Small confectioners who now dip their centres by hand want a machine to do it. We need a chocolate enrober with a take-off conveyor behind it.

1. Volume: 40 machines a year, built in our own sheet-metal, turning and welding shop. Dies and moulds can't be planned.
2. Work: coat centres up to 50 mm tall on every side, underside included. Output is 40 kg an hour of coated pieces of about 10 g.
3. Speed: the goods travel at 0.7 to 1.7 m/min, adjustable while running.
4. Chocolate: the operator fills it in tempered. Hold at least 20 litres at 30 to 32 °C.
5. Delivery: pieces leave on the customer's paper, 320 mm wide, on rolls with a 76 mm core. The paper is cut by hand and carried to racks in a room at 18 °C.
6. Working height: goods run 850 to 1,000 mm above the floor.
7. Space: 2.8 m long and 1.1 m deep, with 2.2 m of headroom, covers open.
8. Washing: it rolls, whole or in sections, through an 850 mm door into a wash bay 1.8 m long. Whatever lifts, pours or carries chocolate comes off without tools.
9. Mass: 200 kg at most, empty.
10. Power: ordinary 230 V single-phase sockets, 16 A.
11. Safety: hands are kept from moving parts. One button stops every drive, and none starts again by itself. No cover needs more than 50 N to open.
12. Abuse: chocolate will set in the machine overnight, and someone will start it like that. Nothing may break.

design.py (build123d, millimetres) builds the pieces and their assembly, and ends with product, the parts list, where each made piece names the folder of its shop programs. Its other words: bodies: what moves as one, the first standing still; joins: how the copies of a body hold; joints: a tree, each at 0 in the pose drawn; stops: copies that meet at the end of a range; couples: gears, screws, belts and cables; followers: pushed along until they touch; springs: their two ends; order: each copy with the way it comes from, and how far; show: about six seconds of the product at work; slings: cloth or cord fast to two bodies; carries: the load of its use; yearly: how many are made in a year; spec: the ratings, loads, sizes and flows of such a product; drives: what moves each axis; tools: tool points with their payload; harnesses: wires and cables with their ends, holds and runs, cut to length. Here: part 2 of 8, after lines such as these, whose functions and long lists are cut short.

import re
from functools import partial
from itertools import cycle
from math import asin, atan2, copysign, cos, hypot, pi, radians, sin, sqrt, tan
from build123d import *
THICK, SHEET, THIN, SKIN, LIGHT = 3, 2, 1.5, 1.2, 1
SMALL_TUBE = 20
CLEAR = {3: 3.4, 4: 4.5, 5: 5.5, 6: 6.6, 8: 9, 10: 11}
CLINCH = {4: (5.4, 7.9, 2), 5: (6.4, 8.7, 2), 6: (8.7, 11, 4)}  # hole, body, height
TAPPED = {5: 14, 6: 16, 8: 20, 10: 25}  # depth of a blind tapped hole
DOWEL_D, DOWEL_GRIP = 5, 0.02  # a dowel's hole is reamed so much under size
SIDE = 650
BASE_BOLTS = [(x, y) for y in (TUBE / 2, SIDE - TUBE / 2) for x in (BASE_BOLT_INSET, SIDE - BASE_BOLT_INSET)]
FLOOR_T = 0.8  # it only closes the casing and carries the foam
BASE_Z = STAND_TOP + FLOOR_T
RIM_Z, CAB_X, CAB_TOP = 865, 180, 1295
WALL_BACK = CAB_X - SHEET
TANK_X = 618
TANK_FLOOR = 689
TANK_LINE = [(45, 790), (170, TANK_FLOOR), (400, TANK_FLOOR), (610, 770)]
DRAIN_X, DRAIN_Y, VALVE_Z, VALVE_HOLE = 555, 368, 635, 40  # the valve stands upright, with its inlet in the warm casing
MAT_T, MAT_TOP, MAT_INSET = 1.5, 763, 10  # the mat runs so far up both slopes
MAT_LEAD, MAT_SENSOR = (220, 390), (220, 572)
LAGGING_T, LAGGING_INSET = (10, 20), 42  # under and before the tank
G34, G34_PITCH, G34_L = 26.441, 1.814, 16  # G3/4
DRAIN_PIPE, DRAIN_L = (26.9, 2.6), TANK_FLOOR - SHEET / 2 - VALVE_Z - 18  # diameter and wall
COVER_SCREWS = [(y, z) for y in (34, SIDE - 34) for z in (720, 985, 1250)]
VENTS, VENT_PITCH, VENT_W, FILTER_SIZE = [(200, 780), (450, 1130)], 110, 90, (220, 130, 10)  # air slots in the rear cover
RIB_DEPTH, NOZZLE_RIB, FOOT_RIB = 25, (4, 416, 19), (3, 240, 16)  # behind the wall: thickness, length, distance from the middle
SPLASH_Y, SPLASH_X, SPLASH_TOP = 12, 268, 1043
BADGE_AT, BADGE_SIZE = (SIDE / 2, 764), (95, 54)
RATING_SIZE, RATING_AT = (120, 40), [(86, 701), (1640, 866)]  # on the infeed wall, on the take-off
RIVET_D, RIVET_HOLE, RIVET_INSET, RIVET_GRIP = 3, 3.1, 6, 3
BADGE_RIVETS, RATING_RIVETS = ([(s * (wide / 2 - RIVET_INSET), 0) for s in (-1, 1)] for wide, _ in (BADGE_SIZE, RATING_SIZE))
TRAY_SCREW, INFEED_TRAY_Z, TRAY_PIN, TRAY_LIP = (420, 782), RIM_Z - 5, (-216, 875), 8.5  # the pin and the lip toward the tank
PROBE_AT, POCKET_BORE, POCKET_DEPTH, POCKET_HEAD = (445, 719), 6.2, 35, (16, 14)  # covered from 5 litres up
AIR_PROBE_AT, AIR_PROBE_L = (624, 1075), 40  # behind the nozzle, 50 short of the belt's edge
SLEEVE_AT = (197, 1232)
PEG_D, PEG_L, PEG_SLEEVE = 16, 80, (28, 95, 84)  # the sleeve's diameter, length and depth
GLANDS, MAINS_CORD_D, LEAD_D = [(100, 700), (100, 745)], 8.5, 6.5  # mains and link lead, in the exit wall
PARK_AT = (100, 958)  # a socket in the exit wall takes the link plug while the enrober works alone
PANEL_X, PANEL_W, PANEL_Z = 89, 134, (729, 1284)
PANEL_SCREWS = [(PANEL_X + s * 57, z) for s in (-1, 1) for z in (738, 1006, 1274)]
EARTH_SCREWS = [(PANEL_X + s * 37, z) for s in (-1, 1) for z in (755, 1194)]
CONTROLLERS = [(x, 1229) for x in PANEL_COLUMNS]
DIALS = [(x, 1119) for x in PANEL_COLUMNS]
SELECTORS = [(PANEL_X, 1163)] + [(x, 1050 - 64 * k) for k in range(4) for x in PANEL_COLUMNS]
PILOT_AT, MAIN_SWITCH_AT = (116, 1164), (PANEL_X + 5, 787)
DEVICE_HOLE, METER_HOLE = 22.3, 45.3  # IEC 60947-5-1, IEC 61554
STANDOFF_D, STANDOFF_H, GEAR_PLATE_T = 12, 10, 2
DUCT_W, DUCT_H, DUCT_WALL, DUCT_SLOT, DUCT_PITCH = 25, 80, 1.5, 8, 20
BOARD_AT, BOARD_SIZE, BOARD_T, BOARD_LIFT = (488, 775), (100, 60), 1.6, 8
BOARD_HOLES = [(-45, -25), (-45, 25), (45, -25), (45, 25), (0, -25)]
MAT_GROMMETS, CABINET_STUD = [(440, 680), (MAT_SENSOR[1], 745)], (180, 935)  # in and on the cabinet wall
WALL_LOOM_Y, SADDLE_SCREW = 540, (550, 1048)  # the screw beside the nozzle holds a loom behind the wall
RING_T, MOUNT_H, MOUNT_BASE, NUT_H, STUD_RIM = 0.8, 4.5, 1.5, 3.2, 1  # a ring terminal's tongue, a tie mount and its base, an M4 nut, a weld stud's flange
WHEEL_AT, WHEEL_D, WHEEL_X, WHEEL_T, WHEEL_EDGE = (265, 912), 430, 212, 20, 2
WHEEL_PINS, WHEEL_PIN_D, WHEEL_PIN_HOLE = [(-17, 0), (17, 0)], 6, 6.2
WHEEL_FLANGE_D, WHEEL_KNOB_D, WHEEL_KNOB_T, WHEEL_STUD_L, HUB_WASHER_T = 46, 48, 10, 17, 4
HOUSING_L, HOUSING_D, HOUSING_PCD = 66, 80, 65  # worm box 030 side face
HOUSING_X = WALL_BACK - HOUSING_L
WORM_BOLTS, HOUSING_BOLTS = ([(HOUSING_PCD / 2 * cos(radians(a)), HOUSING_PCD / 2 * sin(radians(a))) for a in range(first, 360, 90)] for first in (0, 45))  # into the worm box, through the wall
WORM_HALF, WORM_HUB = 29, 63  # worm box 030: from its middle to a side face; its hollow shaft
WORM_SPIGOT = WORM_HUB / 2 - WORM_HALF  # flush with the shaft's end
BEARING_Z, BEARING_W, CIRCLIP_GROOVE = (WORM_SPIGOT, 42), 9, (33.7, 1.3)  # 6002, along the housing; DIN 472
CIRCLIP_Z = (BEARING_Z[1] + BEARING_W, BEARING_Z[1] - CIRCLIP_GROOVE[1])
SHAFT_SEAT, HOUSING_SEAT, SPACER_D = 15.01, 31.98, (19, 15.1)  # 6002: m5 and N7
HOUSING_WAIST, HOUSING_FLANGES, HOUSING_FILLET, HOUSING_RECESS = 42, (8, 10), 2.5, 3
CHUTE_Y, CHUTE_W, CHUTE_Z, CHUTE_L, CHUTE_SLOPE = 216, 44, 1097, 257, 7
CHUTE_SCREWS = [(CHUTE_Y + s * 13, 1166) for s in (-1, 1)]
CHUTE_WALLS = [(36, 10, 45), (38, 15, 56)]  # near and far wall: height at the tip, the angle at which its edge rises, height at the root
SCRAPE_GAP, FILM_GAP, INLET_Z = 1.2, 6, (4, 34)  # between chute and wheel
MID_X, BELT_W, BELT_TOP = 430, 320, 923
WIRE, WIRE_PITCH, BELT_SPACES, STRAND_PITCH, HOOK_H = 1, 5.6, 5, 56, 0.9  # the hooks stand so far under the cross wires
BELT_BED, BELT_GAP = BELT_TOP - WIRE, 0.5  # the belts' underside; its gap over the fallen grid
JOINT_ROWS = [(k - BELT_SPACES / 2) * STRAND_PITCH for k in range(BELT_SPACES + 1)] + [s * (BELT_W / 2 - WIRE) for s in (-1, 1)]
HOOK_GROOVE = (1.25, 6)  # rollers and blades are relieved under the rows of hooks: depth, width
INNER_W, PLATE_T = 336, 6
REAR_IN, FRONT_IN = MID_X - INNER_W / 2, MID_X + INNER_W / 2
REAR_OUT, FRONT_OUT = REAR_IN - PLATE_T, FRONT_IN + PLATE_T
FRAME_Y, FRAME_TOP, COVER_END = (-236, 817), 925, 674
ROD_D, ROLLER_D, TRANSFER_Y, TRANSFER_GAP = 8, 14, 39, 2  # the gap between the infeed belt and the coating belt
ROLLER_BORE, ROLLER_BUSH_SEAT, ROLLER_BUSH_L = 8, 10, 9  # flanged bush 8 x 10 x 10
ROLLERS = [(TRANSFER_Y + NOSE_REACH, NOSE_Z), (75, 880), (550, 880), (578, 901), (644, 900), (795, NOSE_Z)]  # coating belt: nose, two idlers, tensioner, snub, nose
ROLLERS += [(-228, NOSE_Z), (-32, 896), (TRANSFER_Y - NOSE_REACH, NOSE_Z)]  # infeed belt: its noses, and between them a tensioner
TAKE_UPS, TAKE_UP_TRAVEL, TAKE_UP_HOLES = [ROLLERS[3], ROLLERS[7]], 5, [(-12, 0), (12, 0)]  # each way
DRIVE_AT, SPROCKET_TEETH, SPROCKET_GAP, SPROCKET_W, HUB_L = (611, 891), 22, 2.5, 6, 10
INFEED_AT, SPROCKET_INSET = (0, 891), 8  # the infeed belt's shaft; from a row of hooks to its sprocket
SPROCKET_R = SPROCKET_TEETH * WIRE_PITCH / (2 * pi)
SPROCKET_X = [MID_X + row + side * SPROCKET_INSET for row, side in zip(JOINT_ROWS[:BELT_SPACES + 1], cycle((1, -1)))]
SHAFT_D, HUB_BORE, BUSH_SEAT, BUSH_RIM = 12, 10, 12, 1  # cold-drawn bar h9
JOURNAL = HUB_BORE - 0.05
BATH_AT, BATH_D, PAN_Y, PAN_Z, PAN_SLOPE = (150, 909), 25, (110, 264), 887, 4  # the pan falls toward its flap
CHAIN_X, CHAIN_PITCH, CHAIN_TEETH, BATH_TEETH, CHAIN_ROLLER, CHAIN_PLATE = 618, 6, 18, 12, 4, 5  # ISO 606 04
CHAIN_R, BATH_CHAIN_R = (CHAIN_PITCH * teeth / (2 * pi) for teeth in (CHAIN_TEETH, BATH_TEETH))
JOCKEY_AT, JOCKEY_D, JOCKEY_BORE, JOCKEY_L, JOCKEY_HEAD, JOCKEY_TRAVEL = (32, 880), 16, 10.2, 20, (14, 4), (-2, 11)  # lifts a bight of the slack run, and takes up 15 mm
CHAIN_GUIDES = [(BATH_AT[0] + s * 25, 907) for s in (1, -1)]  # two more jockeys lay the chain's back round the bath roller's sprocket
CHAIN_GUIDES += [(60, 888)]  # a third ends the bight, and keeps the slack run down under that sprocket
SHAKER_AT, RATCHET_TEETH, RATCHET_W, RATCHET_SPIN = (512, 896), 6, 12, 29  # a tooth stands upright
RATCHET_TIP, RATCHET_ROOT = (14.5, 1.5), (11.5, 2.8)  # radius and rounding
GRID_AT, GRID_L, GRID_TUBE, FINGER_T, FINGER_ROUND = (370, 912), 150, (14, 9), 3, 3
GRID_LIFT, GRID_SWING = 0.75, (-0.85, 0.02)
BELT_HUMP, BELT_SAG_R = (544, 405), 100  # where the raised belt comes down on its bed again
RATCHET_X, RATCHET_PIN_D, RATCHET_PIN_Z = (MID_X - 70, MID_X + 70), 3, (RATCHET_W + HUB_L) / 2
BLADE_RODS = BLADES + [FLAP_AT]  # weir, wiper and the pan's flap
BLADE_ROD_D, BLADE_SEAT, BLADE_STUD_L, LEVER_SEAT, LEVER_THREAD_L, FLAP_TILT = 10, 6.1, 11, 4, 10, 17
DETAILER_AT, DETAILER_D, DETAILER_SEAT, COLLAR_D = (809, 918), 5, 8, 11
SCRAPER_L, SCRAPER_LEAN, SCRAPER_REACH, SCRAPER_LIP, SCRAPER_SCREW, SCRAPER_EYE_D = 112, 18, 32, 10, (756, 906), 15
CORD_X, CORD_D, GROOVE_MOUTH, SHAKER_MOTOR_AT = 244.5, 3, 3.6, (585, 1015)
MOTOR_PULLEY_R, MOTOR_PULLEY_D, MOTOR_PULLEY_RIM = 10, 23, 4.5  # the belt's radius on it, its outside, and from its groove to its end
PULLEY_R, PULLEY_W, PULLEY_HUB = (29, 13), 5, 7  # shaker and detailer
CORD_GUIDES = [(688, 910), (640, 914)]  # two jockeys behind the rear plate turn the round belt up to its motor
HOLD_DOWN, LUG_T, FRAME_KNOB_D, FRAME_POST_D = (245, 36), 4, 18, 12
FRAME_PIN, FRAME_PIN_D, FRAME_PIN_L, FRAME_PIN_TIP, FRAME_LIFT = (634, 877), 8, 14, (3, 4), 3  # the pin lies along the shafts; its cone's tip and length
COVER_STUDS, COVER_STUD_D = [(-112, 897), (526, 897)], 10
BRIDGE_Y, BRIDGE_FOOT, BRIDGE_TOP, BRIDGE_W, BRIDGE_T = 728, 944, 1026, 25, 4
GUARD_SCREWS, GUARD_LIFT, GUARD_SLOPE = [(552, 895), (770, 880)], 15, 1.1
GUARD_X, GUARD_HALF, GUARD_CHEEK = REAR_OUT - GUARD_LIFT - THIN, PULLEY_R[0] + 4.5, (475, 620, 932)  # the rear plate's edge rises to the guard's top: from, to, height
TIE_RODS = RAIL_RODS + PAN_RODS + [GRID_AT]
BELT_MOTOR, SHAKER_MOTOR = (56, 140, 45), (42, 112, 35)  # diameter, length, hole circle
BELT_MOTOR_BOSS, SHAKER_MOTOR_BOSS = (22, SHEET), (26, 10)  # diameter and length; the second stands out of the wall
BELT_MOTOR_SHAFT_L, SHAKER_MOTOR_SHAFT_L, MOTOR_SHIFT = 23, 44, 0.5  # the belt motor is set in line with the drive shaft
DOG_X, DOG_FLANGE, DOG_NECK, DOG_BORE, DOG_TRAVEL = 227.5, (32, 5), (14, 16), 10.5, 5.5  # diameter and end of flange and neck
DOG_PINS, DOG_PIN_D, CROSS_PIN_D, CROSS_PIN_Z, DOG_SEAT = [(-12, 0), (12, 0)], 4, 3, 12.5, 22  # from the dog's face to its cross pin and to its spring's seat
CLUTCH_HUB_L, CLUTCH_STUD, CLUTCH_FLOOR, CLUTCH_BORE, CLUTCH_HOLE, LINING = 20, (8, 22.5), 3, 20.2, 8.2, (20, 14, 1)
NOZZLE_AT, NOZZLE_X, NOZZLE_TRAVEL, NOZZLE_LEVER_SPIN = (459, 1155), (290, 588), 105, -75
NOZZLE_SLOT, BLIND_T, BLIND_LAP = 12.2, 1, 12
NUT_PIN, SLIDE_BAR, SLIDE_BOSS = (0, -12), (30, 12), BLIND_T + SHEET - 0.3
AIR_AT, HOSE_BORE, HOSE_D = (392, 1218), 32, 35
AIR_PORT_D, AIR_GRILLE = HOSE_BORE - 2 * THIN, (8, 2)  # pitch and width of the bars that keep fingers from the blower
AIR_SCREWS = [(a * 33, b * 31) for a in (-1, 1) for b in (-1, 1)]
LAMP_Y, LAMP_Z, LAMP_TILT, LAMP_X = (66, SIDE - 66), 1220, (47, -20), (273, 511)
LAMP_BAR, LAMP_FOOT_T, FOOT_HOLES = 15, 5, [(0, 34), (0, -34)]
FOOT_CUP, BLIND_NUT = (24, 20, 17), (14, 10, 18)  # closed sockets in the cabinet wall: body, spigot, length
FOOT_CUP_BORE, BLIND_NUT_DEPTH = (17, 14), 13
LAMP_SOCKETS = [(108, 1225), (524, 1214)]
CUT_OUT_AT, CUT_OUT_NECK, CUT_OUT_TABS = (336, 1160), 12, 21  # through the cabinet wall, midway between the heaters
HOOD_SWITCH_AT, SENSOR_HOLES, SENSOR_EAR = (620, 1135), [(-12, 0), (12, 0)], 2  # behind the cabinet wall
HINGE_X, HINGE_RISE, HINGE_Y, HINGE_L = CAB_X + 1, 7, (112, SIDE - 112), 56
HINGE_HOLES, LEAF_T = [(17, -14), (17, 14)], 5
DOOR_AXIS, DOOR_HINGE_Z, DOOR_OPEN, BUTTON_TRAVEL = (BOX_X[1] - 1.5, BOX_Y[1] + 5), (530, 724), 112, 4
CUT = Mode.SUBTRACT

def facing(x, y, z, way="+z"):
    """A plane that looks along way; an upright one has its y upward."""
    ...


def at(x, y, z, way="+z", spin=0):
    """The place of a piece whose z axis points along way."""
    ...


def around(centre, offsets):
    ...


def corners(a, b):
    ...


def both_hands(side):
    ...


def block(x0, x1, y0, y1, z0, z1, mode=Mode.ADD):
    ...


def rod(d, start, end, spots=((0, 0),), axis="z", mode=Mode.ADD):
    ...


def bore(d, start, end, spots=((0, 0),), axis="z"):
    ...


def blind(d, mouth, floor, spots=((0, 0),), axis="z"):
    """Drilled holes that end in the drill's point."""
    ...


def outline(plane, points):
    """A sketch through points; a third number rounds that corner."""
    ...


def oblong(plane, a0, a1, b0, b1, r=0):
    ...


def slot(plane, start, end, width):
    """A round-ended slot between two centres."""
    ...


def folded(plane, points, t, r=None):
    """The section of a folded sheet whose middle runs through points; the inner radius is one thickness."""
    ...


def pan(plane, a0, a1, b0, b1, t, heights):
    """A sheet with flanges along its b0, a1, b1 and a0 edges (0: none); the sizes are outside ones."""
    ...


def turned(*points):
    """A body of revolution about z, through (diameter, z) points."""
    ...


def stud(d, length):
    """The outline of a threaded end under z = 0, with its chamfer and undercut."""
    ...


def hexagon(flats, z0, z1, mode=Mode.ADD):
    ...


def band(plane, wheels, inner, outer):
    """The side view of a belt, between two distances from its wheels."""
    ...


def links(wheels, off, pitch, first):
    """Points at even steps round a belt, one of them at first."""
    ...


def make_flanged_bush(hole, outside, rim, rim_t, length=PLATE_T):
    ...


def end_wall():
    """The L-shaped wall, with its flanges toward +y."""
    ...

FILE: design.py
def make_infeed_wall():
    with BuildPart() as wall:
        end_wall()
        extrude(oblong(Plane.XZ, PANEL_X - 51, PANEL_X + 51, PANEL_Z[0] + 17, PANEL_Z[1] - 20, 4), -SHEET, mode=CUT)
        bore(CLINCH[4][0], 0, SHEET, PANEL_SCREWS, "y")
        bore(CLINCH[5][0], 0, SHEET, [TRAY_SCREW], "y")
        bore(RIVET_HOLE, 0, SHEET, around(RATING_AT[0], RATING_RIVETS), "y")
    return wall.part


def make_exit_wall():
    with BuildPart() as wall:
        end_wall()
        mirror(about=Plane.XZ.offset(-SIDE / 2), mode=Mode.REPLACE)
        bore(16.2, SIDE - SHEET, SIDE, GLANDS, "y")
        bore(20.2, SIDE - SHEET, SIDE, [PARK_AT], "y")
    return wall.part


def motor_holes(motor):
    return corners(motor[2] / sqrt(2), motor[2] / sqrt(2))


LAMP_FEET = [(y, LAMP_Z) for y in LAMP_Y]
LAMP_SCREWS = [p for foot in LAMP_FEET for p in around(foot, FOOT_HOLES)]
HINGE_SCREWS = [(HINGE_X - a, y + b) for y in HINGE_Y for a, b in HINGE_HOLES]


def make_cabinet_wall():
    """The cabinet's front and roof; its foot is the back of the tank."""
    with BuildPart() as wall:
        extrude(folded(Plane.XZ.offset(-SHEET), [(CAB_X - SHEET / 2, BASE_Z + 2 * SHEET), (CAB_X - SHEET / 2, CAB_TOP - SHEET / 2), (0, CAB_TOP - SHEET / 2)], SHEET), 2 * SHEET - SIDE)
        for d, spots in ((24, [WHEEL_AT]), (CLEAR[6], around(WHEEL_AT, HOUSING_BOLTS) + [SLEEVE_AT]), (BELT_MOTOR_BOSS[0] + 2 * MOTOR_SHIFT, [DRIVE_AT]),
                         (4 + 2 * MOTOR_SHIFT, around(DRIVE_AT, motor_holes(BELT_MOTOR))), (SHAKER_MOTOR_BOSS[0] + 0.2, [SHAKER_MOTOR_AT]), (CLEAR[4], around(SHAKER_MOTOR_AT, motor_holes(SHAKER_MOTOR))),
                         (CLEAR[5], around(AIR_AT, AIR_SCREWS)), (BLIND_NUT[1], LAMP_SCREWS + CHUTE_SCREWS),
                         (FOOT_CUP[1], LAMP_FEET), (20.2, LAMP_SOCKETS), (12, [PROBE_AT]), (16.2, [AIR_PROBE_AT, CUT_OUT_AT]), (8, MAT_GROMMETS),
                         (3, around(HOOD_SWITCH_AT, SENSOR_HOLES)), (CLEAR[4], [SADDLE_SCREW])):
            bore(d, WALL_BACK, CAB_X, spots, "x")
        extrude(slot(Plane.YZ.offset(WALL_BACK), NOZZLE_AT, (NOZZLE_AT[0], NOZZLE_AT[1] - NOZZLE_TRAVEL + NUT_PIN[1]), NOZZLE_SLOT), SHEET, mode=CUT)
        with BuildSketch(facing(WALL_BACK, *AIR_AT, "+x")):
            Circle(AIR_PORT_D / 2)
            with GridLocations(AIR_GRILLE[0], 0, 3, 1):
                Rectangle(AIR_GRILLE[1], HOSE_BORE, mode=CUT)
        extrude(amount=SHEET, mode=CUT)
        bore(CLINCH[5][0], CAB_TOP - SHEET, CAB_TOP, HINGE_SCREWS)
    return wall.part


def make_wall_socket(sizes, hole, depth):
    """Welded into the wall all round and ground flush, so that the cabinet stays shut to fingers and water when a heater or the chute is off."""
    body, spigot, length = sizes
    with BuildPart() as socket:
        turned((0, -length), (body, -length), (body, -SHEET), (spigot, -SHEET), (spigot, 0), (0, 0))
        bore(hole, -depth, 0)
    return socket.part


def make_foot_cup():
    return make_wall_socket(FOOT_CUP, *FOOT_CUP_BORE)


def make_heater_nut():
    return make_wall_socket(BLIND_NUT, 6, BLIND_NUT_DEPTH)


def make_chute_nut():
    return make_wall_socket(BLIND_NUT, 5, BLIND_NUT_DEPTH)


def make_wall_rib(t, length):
    """Hangs from the roof behind the wall, and takes a hand's weight on the nozzle or a heater."""
    with BuildPart() as rib:
        extrude(outline(Plane.XZ, [(0, -2 * SHEET), (-2 * SHEET, 0), (-RIB_DEPTH, 0), (-RIB_DEPTH, 2 * RIB_DEPTH - length, 10), (-2 * SHEET, -length), (0, -length)]), t / 2, both=True)
    return rib.part


def make_nozzle_rib():
    return make_wall_rib(*NOZZLE_RIB[:2])


def make_foot_rib():
    return make_wall_rib(*FOOT_RIB[:2])


def make_front_wall():
    with BuildPart() as wall:
        extrude(folded(Plane.XZ.offset(-SHEET), [(SIDE - THIN / 2, BASE_Z), (SIDE - THIN / 2, RIM_Z - THIN / 2), (TANK_X + SHEET, RIM_Z - THIN / 2)], THIN), 2 * SHEET - SIDE)
        bore(RIVET_HOLE, SIDE - THIN, SIDE, around(BADGE_AT, BADGE_RIVETS), "x")
    return wall.part


def make_tank():
    rim = RIM_Z - SHEET / 2
    with BuildPart() as tank:
        extrude(folded(Plane.YZ.offset(CAB_X), [(SHEET, rim), (TANK_LINE[0][0], rim), *TANK_LINE, (TANK_LINE[-1][0], rim), (SIDE - SHEET, rim)], SHEET), TANK_X - CAB_X)
        bore(22, TANK_FLOOR - SHEET, TANK_FLOOR + SHEET, [(DRAIN_X, DRAIN_Y)])
    return tank.part


def make_tank_front():
    with BuildPart() as front:
        block(TANK_X, TANK_X + SHEET, SHEET, SIDE - SHEET, TANK_FLOOR - 8, RIM_Z)
    return front.part


def make_floor():
    with BuildPart() as floor:
        extrude(oblong(Plane.XY, 2, SIDE - 2, 2, SIDE - 2, 3), FLOOR_T)
        bore(CLEAR[6], 0, FLOOR_T, BASE_BOLTS)
        bore(VALVE_HOLE, 0, FLOOR_T, [(DRAIN_X, DRAIN_Y)])
    return floor.part


def make_insulation():
    with BuildPart() as slab:
        block(CAB_X + 5, TANK_X - 5, LAGGING_INSET, SIDE - LAGGING_INSET, 0, LAGGING_T[0])
        bore(VALVE_HOLE, 0, LAGGING_T[0], [(DRAIN_X, DRAIN_Y)])
    return slab.part


def make_front_insulation():
    with BuildPart() as slab:
        block(0, LAGGING_T[1], LAGGING_INSET, SIDE - LAGGING_INSET, TANK_FLOOR - 8, RIM_Z - 8)
    return slab.part


def mat_slope(knee, top):
    """The middle of the mat under one of the tank's slopes, from the floor upward."""
    side, slope, off = copysign(1, top[0] - knee[0]), atan2(top[1] - knee[1], abs(top[0] - knee[0])), (SHEET + MAT_T) / 2
    y, z = knee[0] + side * off * tan(slope / 2), knee[1] - off
    return [(y, z), (y + side * (MAT_TOP - z) / tan(slope), MAT_TOP)]


def make_heating_mat():
    """2.1 kW a square metre, under the floor and both slopes. Its Pt100 and its cut-out lie at its top edge, which runs dry first and so is its hottest place."""
    line = mat_slope(TANK_LINE[1], TANK_LINE[0])[::-1] + mat_slope(*TANK_LINE[2:])
    uphill = (Vector(0, *line[3]) - Vector(0, *line[2])).normalized()
    sensor = Plane(Vector(MAT_SENSOR[0], *line[2]) + uphill * ((MAT_SENSOR[1] - line[2][0]) / uphill.Y), x_dir=(1, 0, 0), z_dir=uphill.cross(Vector(1, 0, 0)))
    with BuildPart() as mat:
        extrude(folded(Plane.YZ.offset(CAB_X + MAT_INSET), line, MAT_T, 2 * SHEET), TANK_X - CAB_X - 2 * MAT_INSET)
        bore(VALVE_HOLE, BASE_Z, TANK_FLOOR, [(DRAIN_X, DRAIN_Y)])
        block(MAT_LEAD[0] - 15, MAT_LEAD[0] + 15, MAT_LEAD[1] - 30, MAT_LEAD[1], MAT_GROMMETS[0][1] - 4, line[1][1])  # lead patch
        extrude(oblong(sensor, -15, 15, -12, 12), 11)
    return mat.part


def make_drain_nipple():
    outside, wall = DRAIN_PIPE
    with BuildPart() as nipple:
        turned((0, 0), (outside, 0), (outside, G34_L + 3 - DRAIN_L), (G34, G34_L + 2 - DRAIN_L), (G34, 1 - DRAIN_L), (G34 - 2, -DRAIN_L), (0, -DRAIN_L))
        bore(outside - 2 * wall, -DRAIN_L, 0)
    return nipple.part


def make_valve_body():
    """The pipe's axis is z and the stem points to +x."""
    with BuildPart() as body:
        rod(36, -17, 17)
        for side in (-1, 1):
            hexagon(32, side * 16, side * 31)
            bore(G34, side * 17, side * 31)
        rod(15, 0, 32, axis="x")
        bore(19, -31, 31)
        Sphere(15.55, mode=CUT)
        bore(8.1, 0, 32, axis="x")
    return body.part


def make_valve_lever():
    with BuildPart() as lever:
        Sphere(15.5)
        rod(8, 0, 39, axis="x")
        bore(19, -16, 16)
        extrude(folded(Plane.XZ, [(34, 8), (34, -12), (45, -26), (45, -40)], 3), 8, both=True)
        extrude(oblong(Plane.YZ.offset(42), -10, 10, -110, -30, 5), 6)
    return lever.part


def make_rear_cover():
    with BuildPart() as cover:
        extrude(oblong(Plane.YZ, SMALL_TUBE + 4, SIDE - SMALL_TUBE - 4, BASE_Z + 1, CAB_TOP, 3), -SKIN)
        bore(CLEAR[4], -SKIN, 0, COVER_SCREWS, "x")
        with BuildSketch(Plane.YZ):
            with Locations(*VENTS):
                with GridLocations(VENT_PITCH, 14, 2, 8):
                    SlotOverall(VENT_W, 5)
        extrude(amount=-SKIN, mode=CUT)
    return cover.part


def make_filter_holder():
    """A pocket outside the air slots; the mat lifts out with the cabinet shut."""
    wide, high, thick = FILTER_SIZE
    deep = thick + LIGHT
    with BuildPart() as holder:
        pan(Plane.XY.offset(thick), -wide / 2 - 2, wide / 2 + 2, -high / 2 - LIGHT, high / 2 - 8, LIGHT, (-deep, -deep, 0, -deep))
        with BuildSketch(Plane.XY.offset(thick)):
            with GridLocations(VENT_PITCH, 0, 2, 1):
                RectangleRounded(VENT_W, high - 30, 4)
        extrude(amount=LIGHT, mode=CUT)
    return holder.part


def make_filter_mat():
    with BuildPart() as mat:
        Box(*FILTER_SIZE, align=(Align.CENTER, Align.CENTER, Align.MIN))
        fillet(mat.edges().filter_by(Axis.X), 1)
    return mat.part


def make_splash_plate():
    with BuildPart() as plate:
        extrude(folded(Plane.XY.offset(RIM_Z), [(CAB_X + THIN / 2, SPLASH_Y + 22), (CAB_X + THIN / 2, SPLASH_Y + THIN / 2), (SPLASH_X, SPLASH_Y + THIN / 2)], THIN), SPLASH_TOP - RIM_Z)
        block(REAR_OUT - 4, SPLASH_X, 0, 2 * SPLASH_Y, RIM_Z, FRAME_TOP + 15, CUT)
    return plate.part


def make_probe_pocket():
    head, back = POCKET_HEAD
    with BuildPart() as pocket:
        turned((0, -back), (head, -back), (head, 0), (12, 0), (12, POCKET_DEPTH + 5, 3), (0, POCKET_DEPTH + 5))
        bore(8, -back, 0)
        blind(POCKET_BORE, 0, POCKET_DEPTH)
    return pocket.part


def make_tank_probe():
    with BuildPart() as probe:
        hexagon(13, -22, -POCKET_HEAD[1])
        rod(8, -POCKET_HEAD[1], -6)
        rod(6, -6, POCKET_DEPTH - 2)
    return probe.part


def make_air_probe():
    with BuildPart() as probe:
        turned((0, -10), (16, -10), (16, 0), (6, 0), (6, AIR_PROBE_L - 1), (4, AIR_PROBE_L), (0, AIR_PROBE_L))
        hexagon(19, 0, 6)
    return probe.part


def make_accessory_peg():
    """Carries a second trough or a decorating head; its sleeve keeps it clean."""
    with BuildPart() as peg:
        turned((6, 0), (PEG_D - 0.1, 0), (PEG_D - 0.1, PEG_L - 1), (PEG_D - 2, PEG_L), (0, PEG_L), (0, TAPPED[6]), (6, TAPPED[6]))
    return peg.part


def make_peg_sleeve():
    d, length, depth = PEG_SLEEVE
    with BuildPart() as sleeve:
        turned((PEG_D, 0), (d, 0), (d, length - 1), (d - 2, length), (0, length), (0, depth), (PEG_D, depth))
        bore(4, 0, d / 2, [(0, 18)], "y")
    return sleeve.part


# ================================================================ control panel and electrics
def make_control_panel():
    with BuildPart() as panel:
        extrude(oblong(Plane.XZ, PANEL_X - PANEL_W / 2, PANEL_X + PANEL_W / 2, *PANEL_Z, 5), SHEET)
        for x, z in CONTROLLERS:
            block(x - METER_HOLE / 2, x + METER_HOLE / 2, -SHEET, 0, z - METER_HOLE / 2, z + METER_HOLE / 2, CUT)
        for d, spots in ((DEVICE_HOLE, SELECTORS + [MAIN_SWITCH_AT]), (10.2, DIALS), (8.2, [PILOT_AT]), (CLEAR[4], PANEL_SCREWS), (CLINCH[4][0], EARTH_SCREWS)):
            bore(d, -SHEET, 0, spots, "y")
    return panel.part


def make_switch_head():
    """A 22 mm head with its legend holder."""
    with BuildPart() as head:
        extrude(outline(Plane.XY, [(-15, -15, 14), (15, -15, 14), (15, 35, 2), (-15, 35, 2)]), 4)
        turned((0, -16), (22, -16), (22, 0), (29.5, 0), (29.5, 8.5), (26.5, 10), (0, 10))
        bore(23.3, 2, 10)
    return head.part


def make_selector_handle():
    with BuildPart() as handle:
        rod(23, 2.1, 26)
        extrude(outline(Plane.XZ, both_hands([(2.5, 26, 1), (4, 13, 6), (12, 11), (12, 0)])), 12, both=True, mode=Mode.INTERSECT)
    return handle.part


def make_push_button():
    with BuildPart() as button:
        turned((0, 2 + BUTTON_TRAVEL), (23, 2 + BUTTON_TRAVEL), (23, 14, 2), (0, 14))
    return button.part


def make_speed_knob():
    with BuildPart() as knob:
        turned((0, 2.1), (23, 2.1), (23, 11), (18, 12), (17, 26, 2), (0, 26))
    return knob.part


def make_switch_contacts(wide=20):
    with BuildPart() as contacts:
        rod(29, -8, -SHEET)
        block(-15, 15, -17, 17, -20, -8)
        block(-wide / 2, wide / 2, -20, 20, -45, -20)
        bore(22, -17, -SHEET)
        bore(6, -45, -41, corners(wide / 2, 30))
    return contacts.part


def make_cam_switch_plate():
    with BuildPart() as plate:
        extrude(oblong(Plane.XY, -24, 24, -24, 24, 3), 8)
        rod(22, -16, 0)
        bore(8.2, -10, 8)
    return plate.part


def make_cam_switch_knob(d, skirt):
    with BuildPart() as knob:
        turned((0, -9), (8, -9), (8, 8.1), (d, 8.1), (d, 8 + skirt, 1.5), (0, 8 + skirt))
        extrude(oblong(Plane.XY.offset(8 + skirt), -5, 5, 2 - d / 2, d / 2 - 2, 3), 12, taper=3)
    return knob.part


def make_controller():
    with BuildPart() as controller:
        extrude(oblong(Plane.XY, -24, 24, -24, 24, 2), 9)
        block(-22.4, 22.4, -22.4, 22.4, -84, 0)
        bore(5, -84, -80, [(x, 6.2 * (k - 2.5)) for x in (-16, 16) for k in range(6)])
    return controller.part


def make_controller_display():
    with BuildPart() as display:
        extrude(oblong(Plane.XY, -20, 20, -20, 20, 1), 1)
        block(-18, 18, -5, 18, 0.6, 1, CUT)
        with Locations((0, -12.5, 1)):
            with GridLocations(9.5, 0, 4, 1):
                Box(7, 7, 1)
    return display.part


def make_controller_clamp():
    with BuildPart() as clamp:
        block(-24, 24, -28, 28, -SHEET - 10, -SHEET)
        block(-22.4, 22.4, -22.4, 22.4, -SHEET - 10, -SHEET, CUT)
    return clamp.part


def make_dial_body():
    with BuildPart() as body:
        turned((0, -22), (26, -22), (26, -SHEET), (10, -SHEET), (10, 5), (6.1, 5), (6.1, -10), (0, -10))
    return body.part


def make_dial_scale():
    with BuildPart() as dial:
        turned((10, 0), (48, 0), (48, 4), (46, 5), (10, 5))
        with Locations((0, 0, 5)):
            with PolarLocations(19, 11, -60, 330):
                Box(5, 0.8, 0.6, mode=CUT)
    return dial.part


def make_dial_knob():
    with BuildPart() as knob:
        turned((0, -9), (6, -9), (6, 5.2), (28, 5.2), (28, 9), (24, 10), (23, 25), (0, 25))
    return knob.part


def make_pilot_lamp():
    with BuildPart() as lamp:
        turned((0, -25), (7, -25), (7, -12), (8, -12), (8, 0), (10, 0), (10, 4, 2.5), (0, 4))
    return lamp.part


def din_screws(centre, length):
    return around(centre, [(8 - length / 2, 0), (length / 2 - 8, 0)])


def duct_screws(length):
    return [(x, 0) for x in (2 * DUCT_PITCH, length / 2, length - DUCT_PITCH)]


def make_gear_plate(corner_points, screws, nuts, board, windows=()):
    with BuildPart() as plate:
        extrude(outline(Plane.YZ, [(*p, 3) for p in corner_points]), GEAR_PLATE_T)
        bore(CLEAR[5], 0, GEAR_PLATE_T, screws, "x")
        for d, places in ((CLINCH[4][0], nuts), (3, [board * Pos(*p) for p in BOARD_HOLES])):
            bore(d, 0, GEAR_PLATE_T, [tuple(p.position)[1:] for p in places], "x")
        if windows:
            bore(POCKET_HEAD[0] + 8, 0, GEAR_PLATE_T, windows, "x")
    return plate.part


def make_duct(length, branches=()):
    """A slotted duct along x; fingers are broken out of its +y side where other ducts branch off."""
    inner = DUCT_W / 2 - DUCT_WALL
    with BuildPart() as duct:
        block(0, length, -DUCT_W / 2, DUCT_W / 2, 0, DUCT_H - DUCT_WALL)
        extrude(outline(Plane.YZ, [(s * y, z) for s in (1, -1) for y, z in [(inner, DUCT_WALL), (inner, DUCT_H - 4), (inner - 0.6, DUCT_H - 3.5), (inner - 0.6, DUCT_H)][::s]]), length, mode=CUT)
        with Locations((length / 2, 0, DUCT_H / 2 + 8)):
            with GridLocations(DUCT_PITCH, 0, length // DUCT_PITCH, 1):
                Box(DUCT_SLOT, DUCT_W, DUCT_H, mode=CUT)
        for x in branches:
            block(x - DUCT_PITCH, x + DUCT_PITCH, inner - 1, DUCT_W, DUCT_WALL, DUCT_H, CUT)
        bore(CLEAR[4], 0, DUCT_WALL, duct_screws(length))
    return duct.part


def make_duct_lid(length):
    rib = DUCT_W / 2 - DUCT_WALL - 0.6
    half = [(DUCT_W / 2, 0), (DUCT_W / 2, -DUCT_WALL), (rib, -DUCT_WALL), (rib, -3.55), (rib + 0.5, -4), (rib - 0.5, -6), (rib - 1, -6), (rib - 1, -DUCT_WALL)]
    with BuildPart() as lid:
        extrude(outline(Plane.YZ, [(s * y, DUCT_H + z) for s in (1, -1) for y, z in half[::s]]), length)
    return lid.part


def make_tie_mount():
    """The bundle lies along x, and the tie passes under its saddle."""
    with BuildPart() as mount:
        extrude(oblong(Plane.XY, -9.5, 9.5, -9.5, 9.5, 2), MOUNT_BASE)
        block(-5, 5, -3, 3, MOUNT_BASE, MOUNT_H)
        block(-2.2, 2.2, -3, 3, MOUNT_BASE, 3.2, CUT)
    return mount.part


def make_loom_saddle():
    """A tie mount with a lug; the bundle lies along x, beside the screw."""
    aside = SADDLE_SCREW[0] - WALL_LOOM_Y
    with BuildPart() as saddle:
        extrude(oblong(Plane.XY, -5, 5, -aside - 3, 5, 2), MOUNT_BASE)
        block(-5, 5, -aside - 3, 3 - aside, MOUNT_BASE, MOUNT_H)
        block(-2.2, 2.2, -aside - 3, 3 - aside, MOUNT_BASE, 3.2, CUT)
        bore(CLEAR[4], 0, MOUNT_BASE)
    return saddle.part


def make_earth_stud():
    """ISO 13918 PT, M4 x 12."""
    with BuildPart() as bolt:
        turned((0, 0), (5.5, 0), (5.5, STUD_RIM), (4, STUD_RIM), (4, 12), (0, 12))
    return bolt.part


def make_sensor_stud():
    """A flush-head clinch stud, M3 x 8."""
    with BuildPart() as bolt:
        rod(3, 0, 8)
    return bolt.part


def make_din_rail(length):
    """EN 60715, 35 x 7.5."""
    with BuildPart() as rail:
        extrude(folded(Plane.YZ, [(-17.5, 7), (-13, 7), (-13, 0.5), (13, 0.5), (13, 7), (17.5, 7)], 1, 0.8), length / 2, both=True)
        bore(CLEAR[4], 0, 1, din_screws((0, 0), length))
    return rail.part


def make_din_device(size):
    wide, high, deep, poles = size
    with BuildPart() as device:
        block(-wide / 2, wide / 2, -high / 2, high / 2, 4, 0.72 * deep)
        block(-wide / 2, wide / 2, -0.27 * high, 0.27 * high, 4, deep)
        block(-wide / 2, wide / 2, -17.5, 17.5, 6.5, 7.5, CUT)
        block(-wide / 2, wide / 2, -15.5, 15.5, 4, 6.5, CUT)
        bore(4, 0.72 * deep - 6, 0.72 * deep, [(wide * ((k + 0.5) / poles - 0.5), s * 0.39 * high) for k in range(poles) for s in (-1, 1)])
        if size == BREAKER:
            block(-6, 6, 2, 8, deep, deep + 8)  # toggle
        elif size == FUSE_TERMINAL:
            block(-wide / 2, wide / 2, 0.2 * high, 0.27 * high, deep, deep + 4)  # the carrier's grip
        elif size in (SUPPLY, RELAY):  # cooling slots
            with Locations((0, 0, 0.22 * deep + 4)):
                with GridLocations(4, high, int(wide // 4) - 1, 2):
                    Box(2, 0.4 * high, 0.25 * deep, mode=CUT)
        else:  # seams between the poles
            with Locations((0, 0, deep)):
                with GridLocations(wide / poles, 0, poles - 1, 1):
                    Box(0.6, high, 2, mode=CUT)
    return device.part


def make_speed_board():
    """Two 24 V PWM channels: the first follows a potentiometer outside, the second a trimmer."""
    with BuildPart() as board:
        extrude(oblong(Plane.XY, -BOARD_SIZE[0] / 2, BOARD_SIZE[0] / 2, -BOARD_SIZE[1] / 2, BOARD_SIZE[1] / 2, 2), BOARD_T)
        bore(3.2, 0, BOARD_T, BOARD_HOLES)
    return board.part

def make_pillar(d, flats, length, tip):
    """A male-female hexagon standoff."""
    with BuildPart() as pillar:
        hexagon(flats, 0, length)
        rod(d, -tip, 0)
        bore(d, length - tip - 1, length)
    return pillar.part


def make_mains_plug():
    """CEE 7/7; the pins point to -z."""
    with BuildPart() as plug:
        turned((0, 0), (36.8, 0), (36.8, 17.5), (40, 17.5), (40, 24), (36, 28), (32, 58), (24, 62), (22, 80), (9, 80), (9, 68), (0, 68))
        for side in (-1, 1):
            block(-4.5, 4.5, side * 15.2, side * 20, 0, 17.5, CUT)
            block(side * 16, side * 20, -2.7, 2.7, 0, 17.5, CUT)
    return plug.part


def make_plug_contacts():
    with BuildPart() as contacts:
        rod(4.8, -19, 0, [(-9.5, 0), (9.5, 0)])
        fillet(contacts.edges().group_by(Axis.Z)[0], 1.7)
        for side in (-1, 1):
            block(-2.5, 2.5, side * 15.2, side * 16, 1, 17.5)
    return contacts.part


def make_connector_base():
    """The panel half of a small rectangular connector, with its locking lever."""
    with BuildPart() as base:
        extrude(oblong(Plane.XY, -14, 14, -17, 17, 3), 22)
        block(-10.5, 10.5, -10.5, 10.5, 8, 22, CUT)
        block(-12, 12, 14, 19, 14, 36)
        rod(20, -9, 0)
    return base.part


def make_connector_hood(angled):
    with BuildPart() as hood:
        block(-10.5, 10.5, -10.5, 10.5, 8, 22)
        extrude(oblong(Plane.XY.offset(22), -13.5, 13.5, -13.5, 13.5, 4), 42)
        if angled:
            rod(20, -30, 0, [(0, 51)], "y")
        else:
            turned((0, 64), (22, 64), (22, 76), (15, 82), (0, 82))
    return hood.part


# ================================================================ lifting wheel; z runs from the gearbox toward the wheel
WHEEL_SEAT = WHEEL_X - HOUSING_X
SHAFT_END = WORM_SPIGOT - WORM_HUB


def make_wheel_motor():
    axis, back = [(30, -WORM_HALF)], -2 * WORM_HALF
    with BuildPart() as motor:
        extrude(oblong(Plane.XY, -40, 57, -40, 40, 8), back)
        extrude(oblong(Plane.XY.offset(back), -35, 52, -35, 35, 4), 4, mode=CUT)
        rod(75, back, back + 4)
        rod(55, SHAFT_END, WORM_SPIGOT)
        for d, y0, y1 in ((50, 40, 47), (80, 47, 68), (96, 68, 185), (110, 185, 227)):
            rod(d, y0, y1, axis, "y")
        fillet(motor.edges().sort_by(Axis.Y)[-1], 10)
        with Locations(at(30, 127, -WORM_HALF, "+y")):  # cooling fins
            with PolarLocations(50, 20):
                Box(9, 2.5, 110)
        with Locations(at(30, 227, -WORM_HALF, "+y")):  # the cowl's grille
            with GridLocations(9, 9, 7, 7):
                Box(6.5, 6.5, 8, mode=CUT)
        for x, deep, inset in ((70, 45, 0), (115, 1, 1), (116, 9, 0)):  # terminal box, gasket and lid
            extrude(oblong(facing(x, 116, -WORM_HALF, "+x"), inset - 36, 36 - inset, inset - 36, 36 - inset, 6), deep)
        rod(7, 125, 127, around((116, -WORM_HALF), corners(58, 58)), "x")
        bore(20.2, SHAFT_END, WORM_SPIGOT)
        for z in (SHAFT_END, WORM_SPIGOT - 0.5):  # the seals lie below the spigots' faces
            bore(47, z, z + 0.5)
        for z in (-10, back):
            bore(6, z, z + 10, WORM_BOLTS)
    return motor.part


def make_wheel_motor_hub():
    with BuildPart() as hub:
        rod(20, SHAFT_END, WORM_SPIGOT)
        bore(14, SHAFT_END, WORM_SPIGOT)
        block(-2.5, 2.5, 0, 9.3, SHAFT_END, WORM_SPIGOT, CUT)
    return hub.part


def make_bearing_housing():
    """Two circlips locate the wheel's bearing; the other floats, its inner ring against the gearbox's hollow shaft."""
    rear, front = HOUSING_FLANGES[0], HOUSING_L - HOUSING_FLANGES[1]
    with BuildPart() as housing:
        turned((55.05, 0), (HOUSING_D, 0), (HOUSING_D, rear), (HOUSING_WAIST, rear, HOUSING_FILLET), (HOUSING_WAIST, front, HOUSING_FILLET), (HOUSING_D, front), (HOUSING_D, HOUSING_L),
               (35.8, HOUSING_L), (35, HOUSING_L - 1), (35, HOUSING_L - 7), (32.8, HOUSING_L - 7), (HOUSING_SEAT, HOUSING_L - 8), (HOUSING_SEAT, HOUSING_RECESS + 1), (32.8, HOUSING_RECESS), (55.05, HOUSING_RECESS))
        for z in CIRCLIP_Z:
            bore(CIRCLIP_GROOVE[0], z, z + CIRCLIP_GROOVE[1])
        bore(CLEAR[6], 0, rear, WORM_BOLTS)
        bore(6, front, HOUSING_L, HOUSING_BOLTS)
    return housing.part


def make_wheel_shaft():
    shoulder, tip = BEARING_Z[1] + BEARING_W, WHEEL_SEAT + WHEEL_T - 0.5
    with BuildPart() as shaft:
        turned(*[(d, SHAFT_END + 1 + z) for d, z in stud(8, WHEEL_STUD_L)], (13, SHAFT_END + 1), (13.98, SHAFT_END + 2), (13.98, BEARING_Z[0] + 0.5),
               (SHAFT_SEAT, BEARING_Z[0] + 1.5), (SHAFT_SEAT, shoulder), (19, shoulder), (20, shoulder + 1.5), (20, WHEEL_SEAT - 8, 1),
               (WHEEL_FLANGE_D, WHEEL_SEAT - 8), (WHEEL_FLANGE_D, WHEEL_SEAT), (19.9, WHEEL_SEAT), (19.9, tip - 1), (18, tip), (0, tip))
        extrude(slot(Plane.XZ.offset(-4), (0, -42), (0, -12), 5), -4, mode=CUT)  # DIN 6885 key 5 x 5
        bore(8, tip - TAPPED[8], tip)
        bore(WHEEL_PIN_D - DOWEL_GRIP, WHEEL_SEAT - 8, WHEEL_SEAT, WHEEL_PINS)
    return shaft.part


def make_wheel_key():
    with BuildPart() as key:
        extrude(slot(Plane.XZ.offset(-4), (0, -42), (0, -12), 5), -5)
    return key.part


def make_lifting_wheel():
    with BuildPart() as wheel:
        turned((20, 0), (WHEEL_D, 0), (WHEEL_D, WHEEL_T, WHEEL_EDGE), (20, WHEEL_T))
        bore(WHEEL_PIN_HOLE, 0, WHEEL_T, WHEEL_PINS)
    return wheel.part


def make_wheel_screw():
    with BuildPart() as screw:
        turned(*stud(8, 15), (WHEEL_KNOB_D - 2, 0), (WHEEL_KNOB_D, 1), (WHEEL_KNOB_D, WHEEL_KNOB_T - 1), (WHEEL_KNOB_D - 2, WHEEL_KNOB_T), (0, WHEEL_KNOB_T))
    return screw.part


def chute_slot():
    """As deep as the wheel's rim stands in the wall that scrapes it."""
    near, aside = WHEEL_X - CAB_X - THICK, WHEEL_AT[0] - CHUTE_Y + CHUTE_W / 2 - THIN
    rim = WHEEL_AT[1] + sqrt((WHEEL_D / 2 + SCRAPE_GAP) ** 2 - aside ** 2)
    return oblong(Plane.XY.offset(round(rim - CHUTE_Z)), near - SCRAPE_GAP, near + WHEEL_T + SCRAPE_GAP, -0.8 * CHUTE_W, 0.8 * CHUTE_W)


def make_chute(slotted=True):
    """The wheel brings its film in through the window in one wall; the slot in the floor and the other wall strips it off."""
    slope, half = radians(CHUTE_SLOPE), (CHUTE_W - THIN) / 2
    tip, near = -CHUTE_L * tan(slope), WHEEL_X - CAB_X - THICK
    with BuildPart() as chute:
        extrude(folded(Plane((0, 0, 0), x_dir=(0, 1, 0), z_dir=(cos(slope), 0, -sin(slope))).offset(-20), [(-half, 70), (-half, 0), (half, 0), (half, 70)], THIN), CHUTE_L + 40)
        split(bisect_by=Plane.YZ)
        split(bisect_by=Plane((CHUTE_L, 0, tip), z_dir=(-cos(slope), 0, sin(slope))))
        for side, (high, rise, root) in zip((1, -1), CHUTE_WALLS):
            x, z = CHUTE_L + high * sin(slope), tip + high * cos(slope)
            edge = [(0, root), (x - (root - z) / tan(radians(rise)), root), (x, z, 3), (CHUTE_L, tip)]
            extrude(outline(Plane.XZ, [*edge, (CHUTE_L + 20, tip), (CHUTE_L + 20, 80), (0, 80)]), side * CHUTE_W, mode=CUT)
        extrude(oblong(Plane.XZ, near - FILM_GAP / 2, near + WHEEL_T + FILM_GAP, *INLET_Z, 1.5), -CHUTE_W, mode=CUT)
        if slotted:
            extrude(chute_slot(), -60, mode=CUT)
    return chute.part


def make_chute_plate():
    with BuildPart() as plate:
        extrude(oblong(Plane.XY, -26, 26, -6, 82, 4), THICK)
        bore(CLEAR[5], 0, THICK, around((-CHUTE_Y, -CHUTE_Z), CHUTE_SCREWS))
    return plate.part


# ================================================================ wire belt frame; shafts run along z from the rear plate's inner face
def carrying(*rollers):
    return [(*ROLLERS[k], ROLLER_D / 2) for k in rollers]


def snub(k):
    return *ROLLERS[k], -ROLLER_D / 2 - WIRE


def sag(y):
    return y, BELT_BED + BELT_SAG_R, -BELT_SAG_R


FINGER_FOOT, FINGER_TOP = -7, BELT_BED - BELT_GAP - GRID_AT[1]
GRID_RAISED = Pos(0, *GRID_AT) * Rot(GRID_LIFT, 0, 0) * Pos(0, *GRID_AT).inverse()
FINGER_TIP = tuple((GRID_RAISED * Pos(0, *GRID_AT) * Pos(0, GRID_L - FINGER_ROUND, FINGER_TOP - FINGER_ROUND)).position)[1:]
JOCKEY_R = (JOCKEY_D + CHAIN_PLATE) / 2
BELT_WHEELS = [*carrying(0, 1, 2), snub(3), (*DRIVE_AT, SPROCKET_R - WIRE / 2), snub(4), *carrying(5), sag(BELT_HUMP[0]), (*FINGER_TIP, FINGER_ROUND), sag(BELT_HUMP[1])]
INFEED_WHEELS = [*carrying(6), snub(7), (*INFEED_AT, SPROCKET_R - WIRE / 2), *carrying(8)]
CHAIN_WHEELS = [(*INFEED_AT, CHAIN_R), (*JOCKEY_AT, -JOCKEY_R), (*CHAIN_GUIDES[2], JOCKEY_R), (*DRIVE_AT, CHAIN_R), (*CHAIN_GUIDES[0], JOCKEY_R), (*BATH_AT, -BATH_CHAIN_R), (*CHAIN_GUIDES[1], JOCKEY_R)]
CORD_GUIDE_R = (JOCKEY_D + CORD_D) / 2
CORD_WHEELS = [(*SHAKER_AT, PULLEY_R[0]), (*DETAILER_AT, PULLEY_R[1]), (*CORD_GUIDES[0], -CORD_GUIDE_R), (*SHAKER_MOTOR_AT, MOTOR_PULLEY_R), (*CORD_GUIDES[1], -CORD_GUIDE_R)]
END_PLAY, V_RING_W, V_RING_BORE, COLLAR_W = 0.3, 4.5, 9.6, 6
SHAKER_SEAL_X, MOTOR_PULLEY_GAP = WALL_BACK + SHAKER_MOTOR_BOSS[1], 1
MOTOR_PULLEY_X = SHAKER_SEAL_X + MOTOR_PULLEY_GAP
MOTOR_PULLEY_GROOVE, SEAL_RECESS_L = CORD_X - MOTOR_PULLEY_X, V_RING_W - MOTOR_PULLEY_GAP
SHOULDER = BUSH_RIM + END_PLAY
COUPLING_X, COVER_STUD_L = CAB_X + V_RING_W, SIDE - THIN - FRONT_OUT
CUP_Z = CLUTCH_HUB_L + LINING[2]
CUP_L = DOG_X - 0.5 - COUPLING_X - CUP_Z
TAKE_UP_SCREWS = [p for roller in TAKE_UPS for p in around(roller, TAKE_UP_HOLES)]


def upright_slot(plane, centre, down, up, width):
    return slot(plane, *around(centre, [(0, down), (0, up)]), width)


def make_side_plate(front):
    y0, y1 = FRAME_Y
    with BuildPart() as plate:
        extrude(outline(Plane.YZ, [(y0, RIM_Z, 2), (y1, RIM_Z, 2), (y1, FRAME_TOP, 2), (BRIDGE_Y + 20, FRAME_TOP, 3), (BRIDGE_Y + 20, BRIDGE_FOOT + 20, 19), (BRIDGE_Y - 20, BRIDGE_FOOT + 20, 19),
                                   (BRIDGE_Y - 20, FRAME_TOP, 3), (y0, FRAME_TOP, 2)]), PLATE_T)
        if not front:
            extrude(oblong(Plane.YZ, *GUARD_CHEEK[:2], FRAME_TOP - 5, GUARD_CHEEK[2], 2), PLATE_T)
        holes = [(CLEAR[5], TIE_RODS + [SCRAPER_SCREW]), (BUSH_SEAT, [DRIVE_AT, SHAKER_AT, BATH_AT, INFEED_AT]), (ROLLER_BUSH_SEAT, [p for p in ROLLERS if p not in TAKE_UPS]), (BLADE_SEAT, BLADE_RODS),
                 (DETAILER_SEAT, [DETAILER_AT]), (5, TAKE_UP_SCREWS + [(BRIDGE_Y, BRIDGE_FOOT)]), (DOWEL_D - DOWEL_GRIP, [TRAY_PIN])]
        for d, spots in holes + ([(5, COVER_STUDS + CHAIN_GUIDES)] if front else [(5, CORD_GUIDES), (4, GUARD_SCREWS)]):
            bore(d, 0, PLATE_T, spots, "x")
        slots = [(p, -TAKE_UP_TRAVEL, TAKE_UP_TRAVEL, ROLLER_BUSH_SEAT + 0.3) for p in TAKE_UPS]
        for sizes in slots + [(JOCKEY_AT, *JOCKEY_TRAVEL, CLEAR[5]) if front else (FRAME_PIN, -FRAME_LIFT, 0, FRAME_PIN_D + 0.2)]:
            extrude(upright_slot(Plane.YZ, *sizes), PLATE_T, mode=CUT)
    return plate.part


def make_frame_lug():
    with BuildPart() as lug:
        extrude(outline(Plane.XY, [(-9, -10, 6), (REAR_OUT - HOLD_DOWN[0], -10), (REAR_OUT - HOLD_DOWN[0], 10), (-9, 10, 6)]), LUG_T)
        bore(CLEAR[6], 0, LUG_T)
    return lug.part


def make_frame_pin():
    """The belt frame is pushed onto it and drops behind its stop; lifted over the stop, it draws out of the clutch wherever the motor stands."""
    tip, cone = FRAME_PIN_TIP
    with BuildPart() as pin:
        turned((0, 0), (FRAME_PIN_D, 0), (FRAME_PIN_D, FRAME_PIN_L - cone), (tip, FRAME_PIN_L), (0, FRAME_PIN_L))
    return pin.part


def make_pin_bracket():
    with BuildPart() as bracket:
        extrude(outline(Plane.XY, [(-10, RIM_Z - FRAME_PIN[1]), (10, RIM_Z - FRAME_PIN[1]), (10, 10, 6), (-10, 10, 6)]), PLATE_T)
        bore(FRAME_PIN_D, 0, PLATE_T)
    return bracket.part


def make_frame_stop():
    with BuildPart() as stop:
        extrude(oblong(Plane.XY, 0, 10, -10, 10, 2), SHEET)
    return stop.part


def make_take_up_plate():
    """Carries a tensioner's bush, which slides in the side plate's slot."""
    with BuildPart() as plate:
        extrude(oblong(Plane.XY, -18, 18, -11, 11, 4), THICK)
        bore(ROLLER_BUSH_SEAT, 0, THICK)
        for hole in TAKE_UP_HOLES:
            extrude(upright_slot(Plane.XY, hole, -TAKE_UP_TRAVEL, TAKE_UP_TRAVEL, CLEAR[5]), THICK, mode=CUT)
    return plate.part


def make_wire_belt(wheels, drive, spin=0):
    with BuildPart() as strand:
        extrude(band(Plane.YZ.offset(-WIRE), wheels, -HOOK_H, WIRE), 2 * WIRE, dir=(1, 0, 0))
    with BuildPart() as wire:
        with BuildSketch(Plane.YZ.offset(WIRE - BELT_W / 2)):
            RegularPolygon(0.49 * WIRE, 6)
        extrude(amount=BELT_W - 2 * WIRE)
    spots = links(wheels, WIRE / 2, WIRE_PITCH, (drive[0] + SPROCKET_R * sin(radians(spin)), drive[1] - SPROCKET_R * cos(radians(spin))))
    return Part([Pos(x, 0, 0) * strand.solid() for x in JOINT_ROWS] + [Pos(0, y, z) * wire.solid() for y, z in spots])


def grooved(d, half, middle=0):
    """The outline of a roller's barrel, with a groove under each row of hooks."""
    deep, wide = HOOK_GROOVE
    grooves = [(size, z + side * wide / 2) for z in sorted(JOINT_ROWS) for size, side in ((d, -1), (d - 2 * deep, -1), (d - 2 * deep, 1), (d, 1))]
    return [(size, middle + z) for size, z in [(d, -half), *grooves, (d, half)]]


def make_belt_roller():
    journal, half, tip = ROLLER_BORE - 0.05, INNER_W / 2 - SHOULDER, INNER_W / 2 + ROLLER_BUSH_L
    end = [(journal, half), (journal, tip - 0.5), (journal - 1, tip), (0, tip)]
    with BuildPart() as roller:
        turned(*[(d, -z) for d, z in end[::-1]], *grooved(ROLLER_D, half), *end)
    return roller.part


def make_roller_bush():
    return make_flanged_bush(ROLLER_BORE + 0.06, ROLLER_BUSH_SEAT + 0.04, 15, BUSH_RIM, ROLLER_BUSH_L)


def cross_shaft(end, dog=None, back=REAR_OUT - 1):
    """A shaft with a journal in each side plate; a driven one reaches back into its dog or pulley."""
    start, tip = (dog + 2 if dog else back) - REAR_IN, end - REAR_IN
    turned((0, start), (JOURNAL - 1, start), (JOURNAL, start + 0.5), (JOURNAL, SHOULDER), (SHAFT_D, SHOULDER), (SHAFT_D, INNER_W - SHOULDER), (JOURNAL, INNER_W - SHOULDER),
           (JOURNAL, tip - 0.5), (JOURNAL - 1, tip), (0, tip))
    if dog:
        bore(CROSS_PIN_D, -SHAFT_D, SHAFT_D, [(0, dog + CROSS_PIN_Z - REAR_IN)], "y")


def shaft_flat(d, x0, x1):
    block(-d, d, d / 2 - 0.5, d, x0 - REAR_IN, x1 - REAR_IN, CUT)


def make_sprocket_shaft(end, dog=None):
    with BuildPart() as shaft:
        cross_shaft(end, dog)
        shaft_flat(SHAFT_D, SPROCKET_X[0], SPROCKET_X[-1] + SPROCKET_W + HUB_L)
        shaft_flat(HUB_BORE, FRONT_OUT + 2, end)
    return shaft.part


def make_shaker_shaft():
    with BuildPart() as shaft:
        cross_shaft(FRONT_OUT + 1, back=CORD_X - PULLEY_W / 2)
        shaft_flat(HUB_BORE, CORD_X - PULLEY_W / 2, REAR_OUT - 1)
        bore(RATCHET_PIN_D, -SHAFT_D, SHAFT_D, [(0, x - REAR_IN + RATCHET_PIN_Z) for x in RATCHET_X], "x")
    return shaft.part


def hub(d, z0, z1, inside, screw=4):
    """A hub with its bore, tapped from +y for a set screw."""
    rod(d, z0, z1)
    bore(inside, -50, 50)
    bore(screw, 0, d / 2, [(0, (z0 + z1) / 2)], "y")


def make_belt_sprocket():
    with BuildPart() as sprocket:
        with BuildSketch():
            Circle(SPROCKET_R + 1.2)
            with PolarLocations(SPROCKET_R - WIRE / 2 + 3, SPROCKET_TEETH, -90):
                SlotOverall(6, SPROCKET_GAP, mode=CUT)
        extrude(amount=SPROCKET_W / 2, both=True)
        hub(24, SPROCKET_W / 2, SPROCKET_W / 2 + HUB_L, SHAFT_D)
    return sprocket.part


def make_ratchet():
    """Each ramp lifts the grid's round bar, which then falls free off the rounded tip."""
    step = 2 * pi / RATCHET_TEETH
    teeth = [(r * cos((k - lag) * step), r * sin((k - lag) * step), rounding) for k in range(RATCHET_TEETH) for lag, (r, rounding) in ((0.2, RATCHET_ROOT), (0, RATCHET_TIP))]
    with BuildPart() as ratchet:
        extrude(outline(Plane.XY, teeth), RATCHET_W / 2, both=True)
        rod(20, RATCHET_W / 2, RATCHET_W / 2 + HUB_L)
        bore(SHAFT_D, -RATCHET_W, RATCHET_W + HUB_L)
        bore(RATCHET_PIN_D, -10, 10, [(0, RATCHET_PIN_Z)], "x")
    return ratchet.part
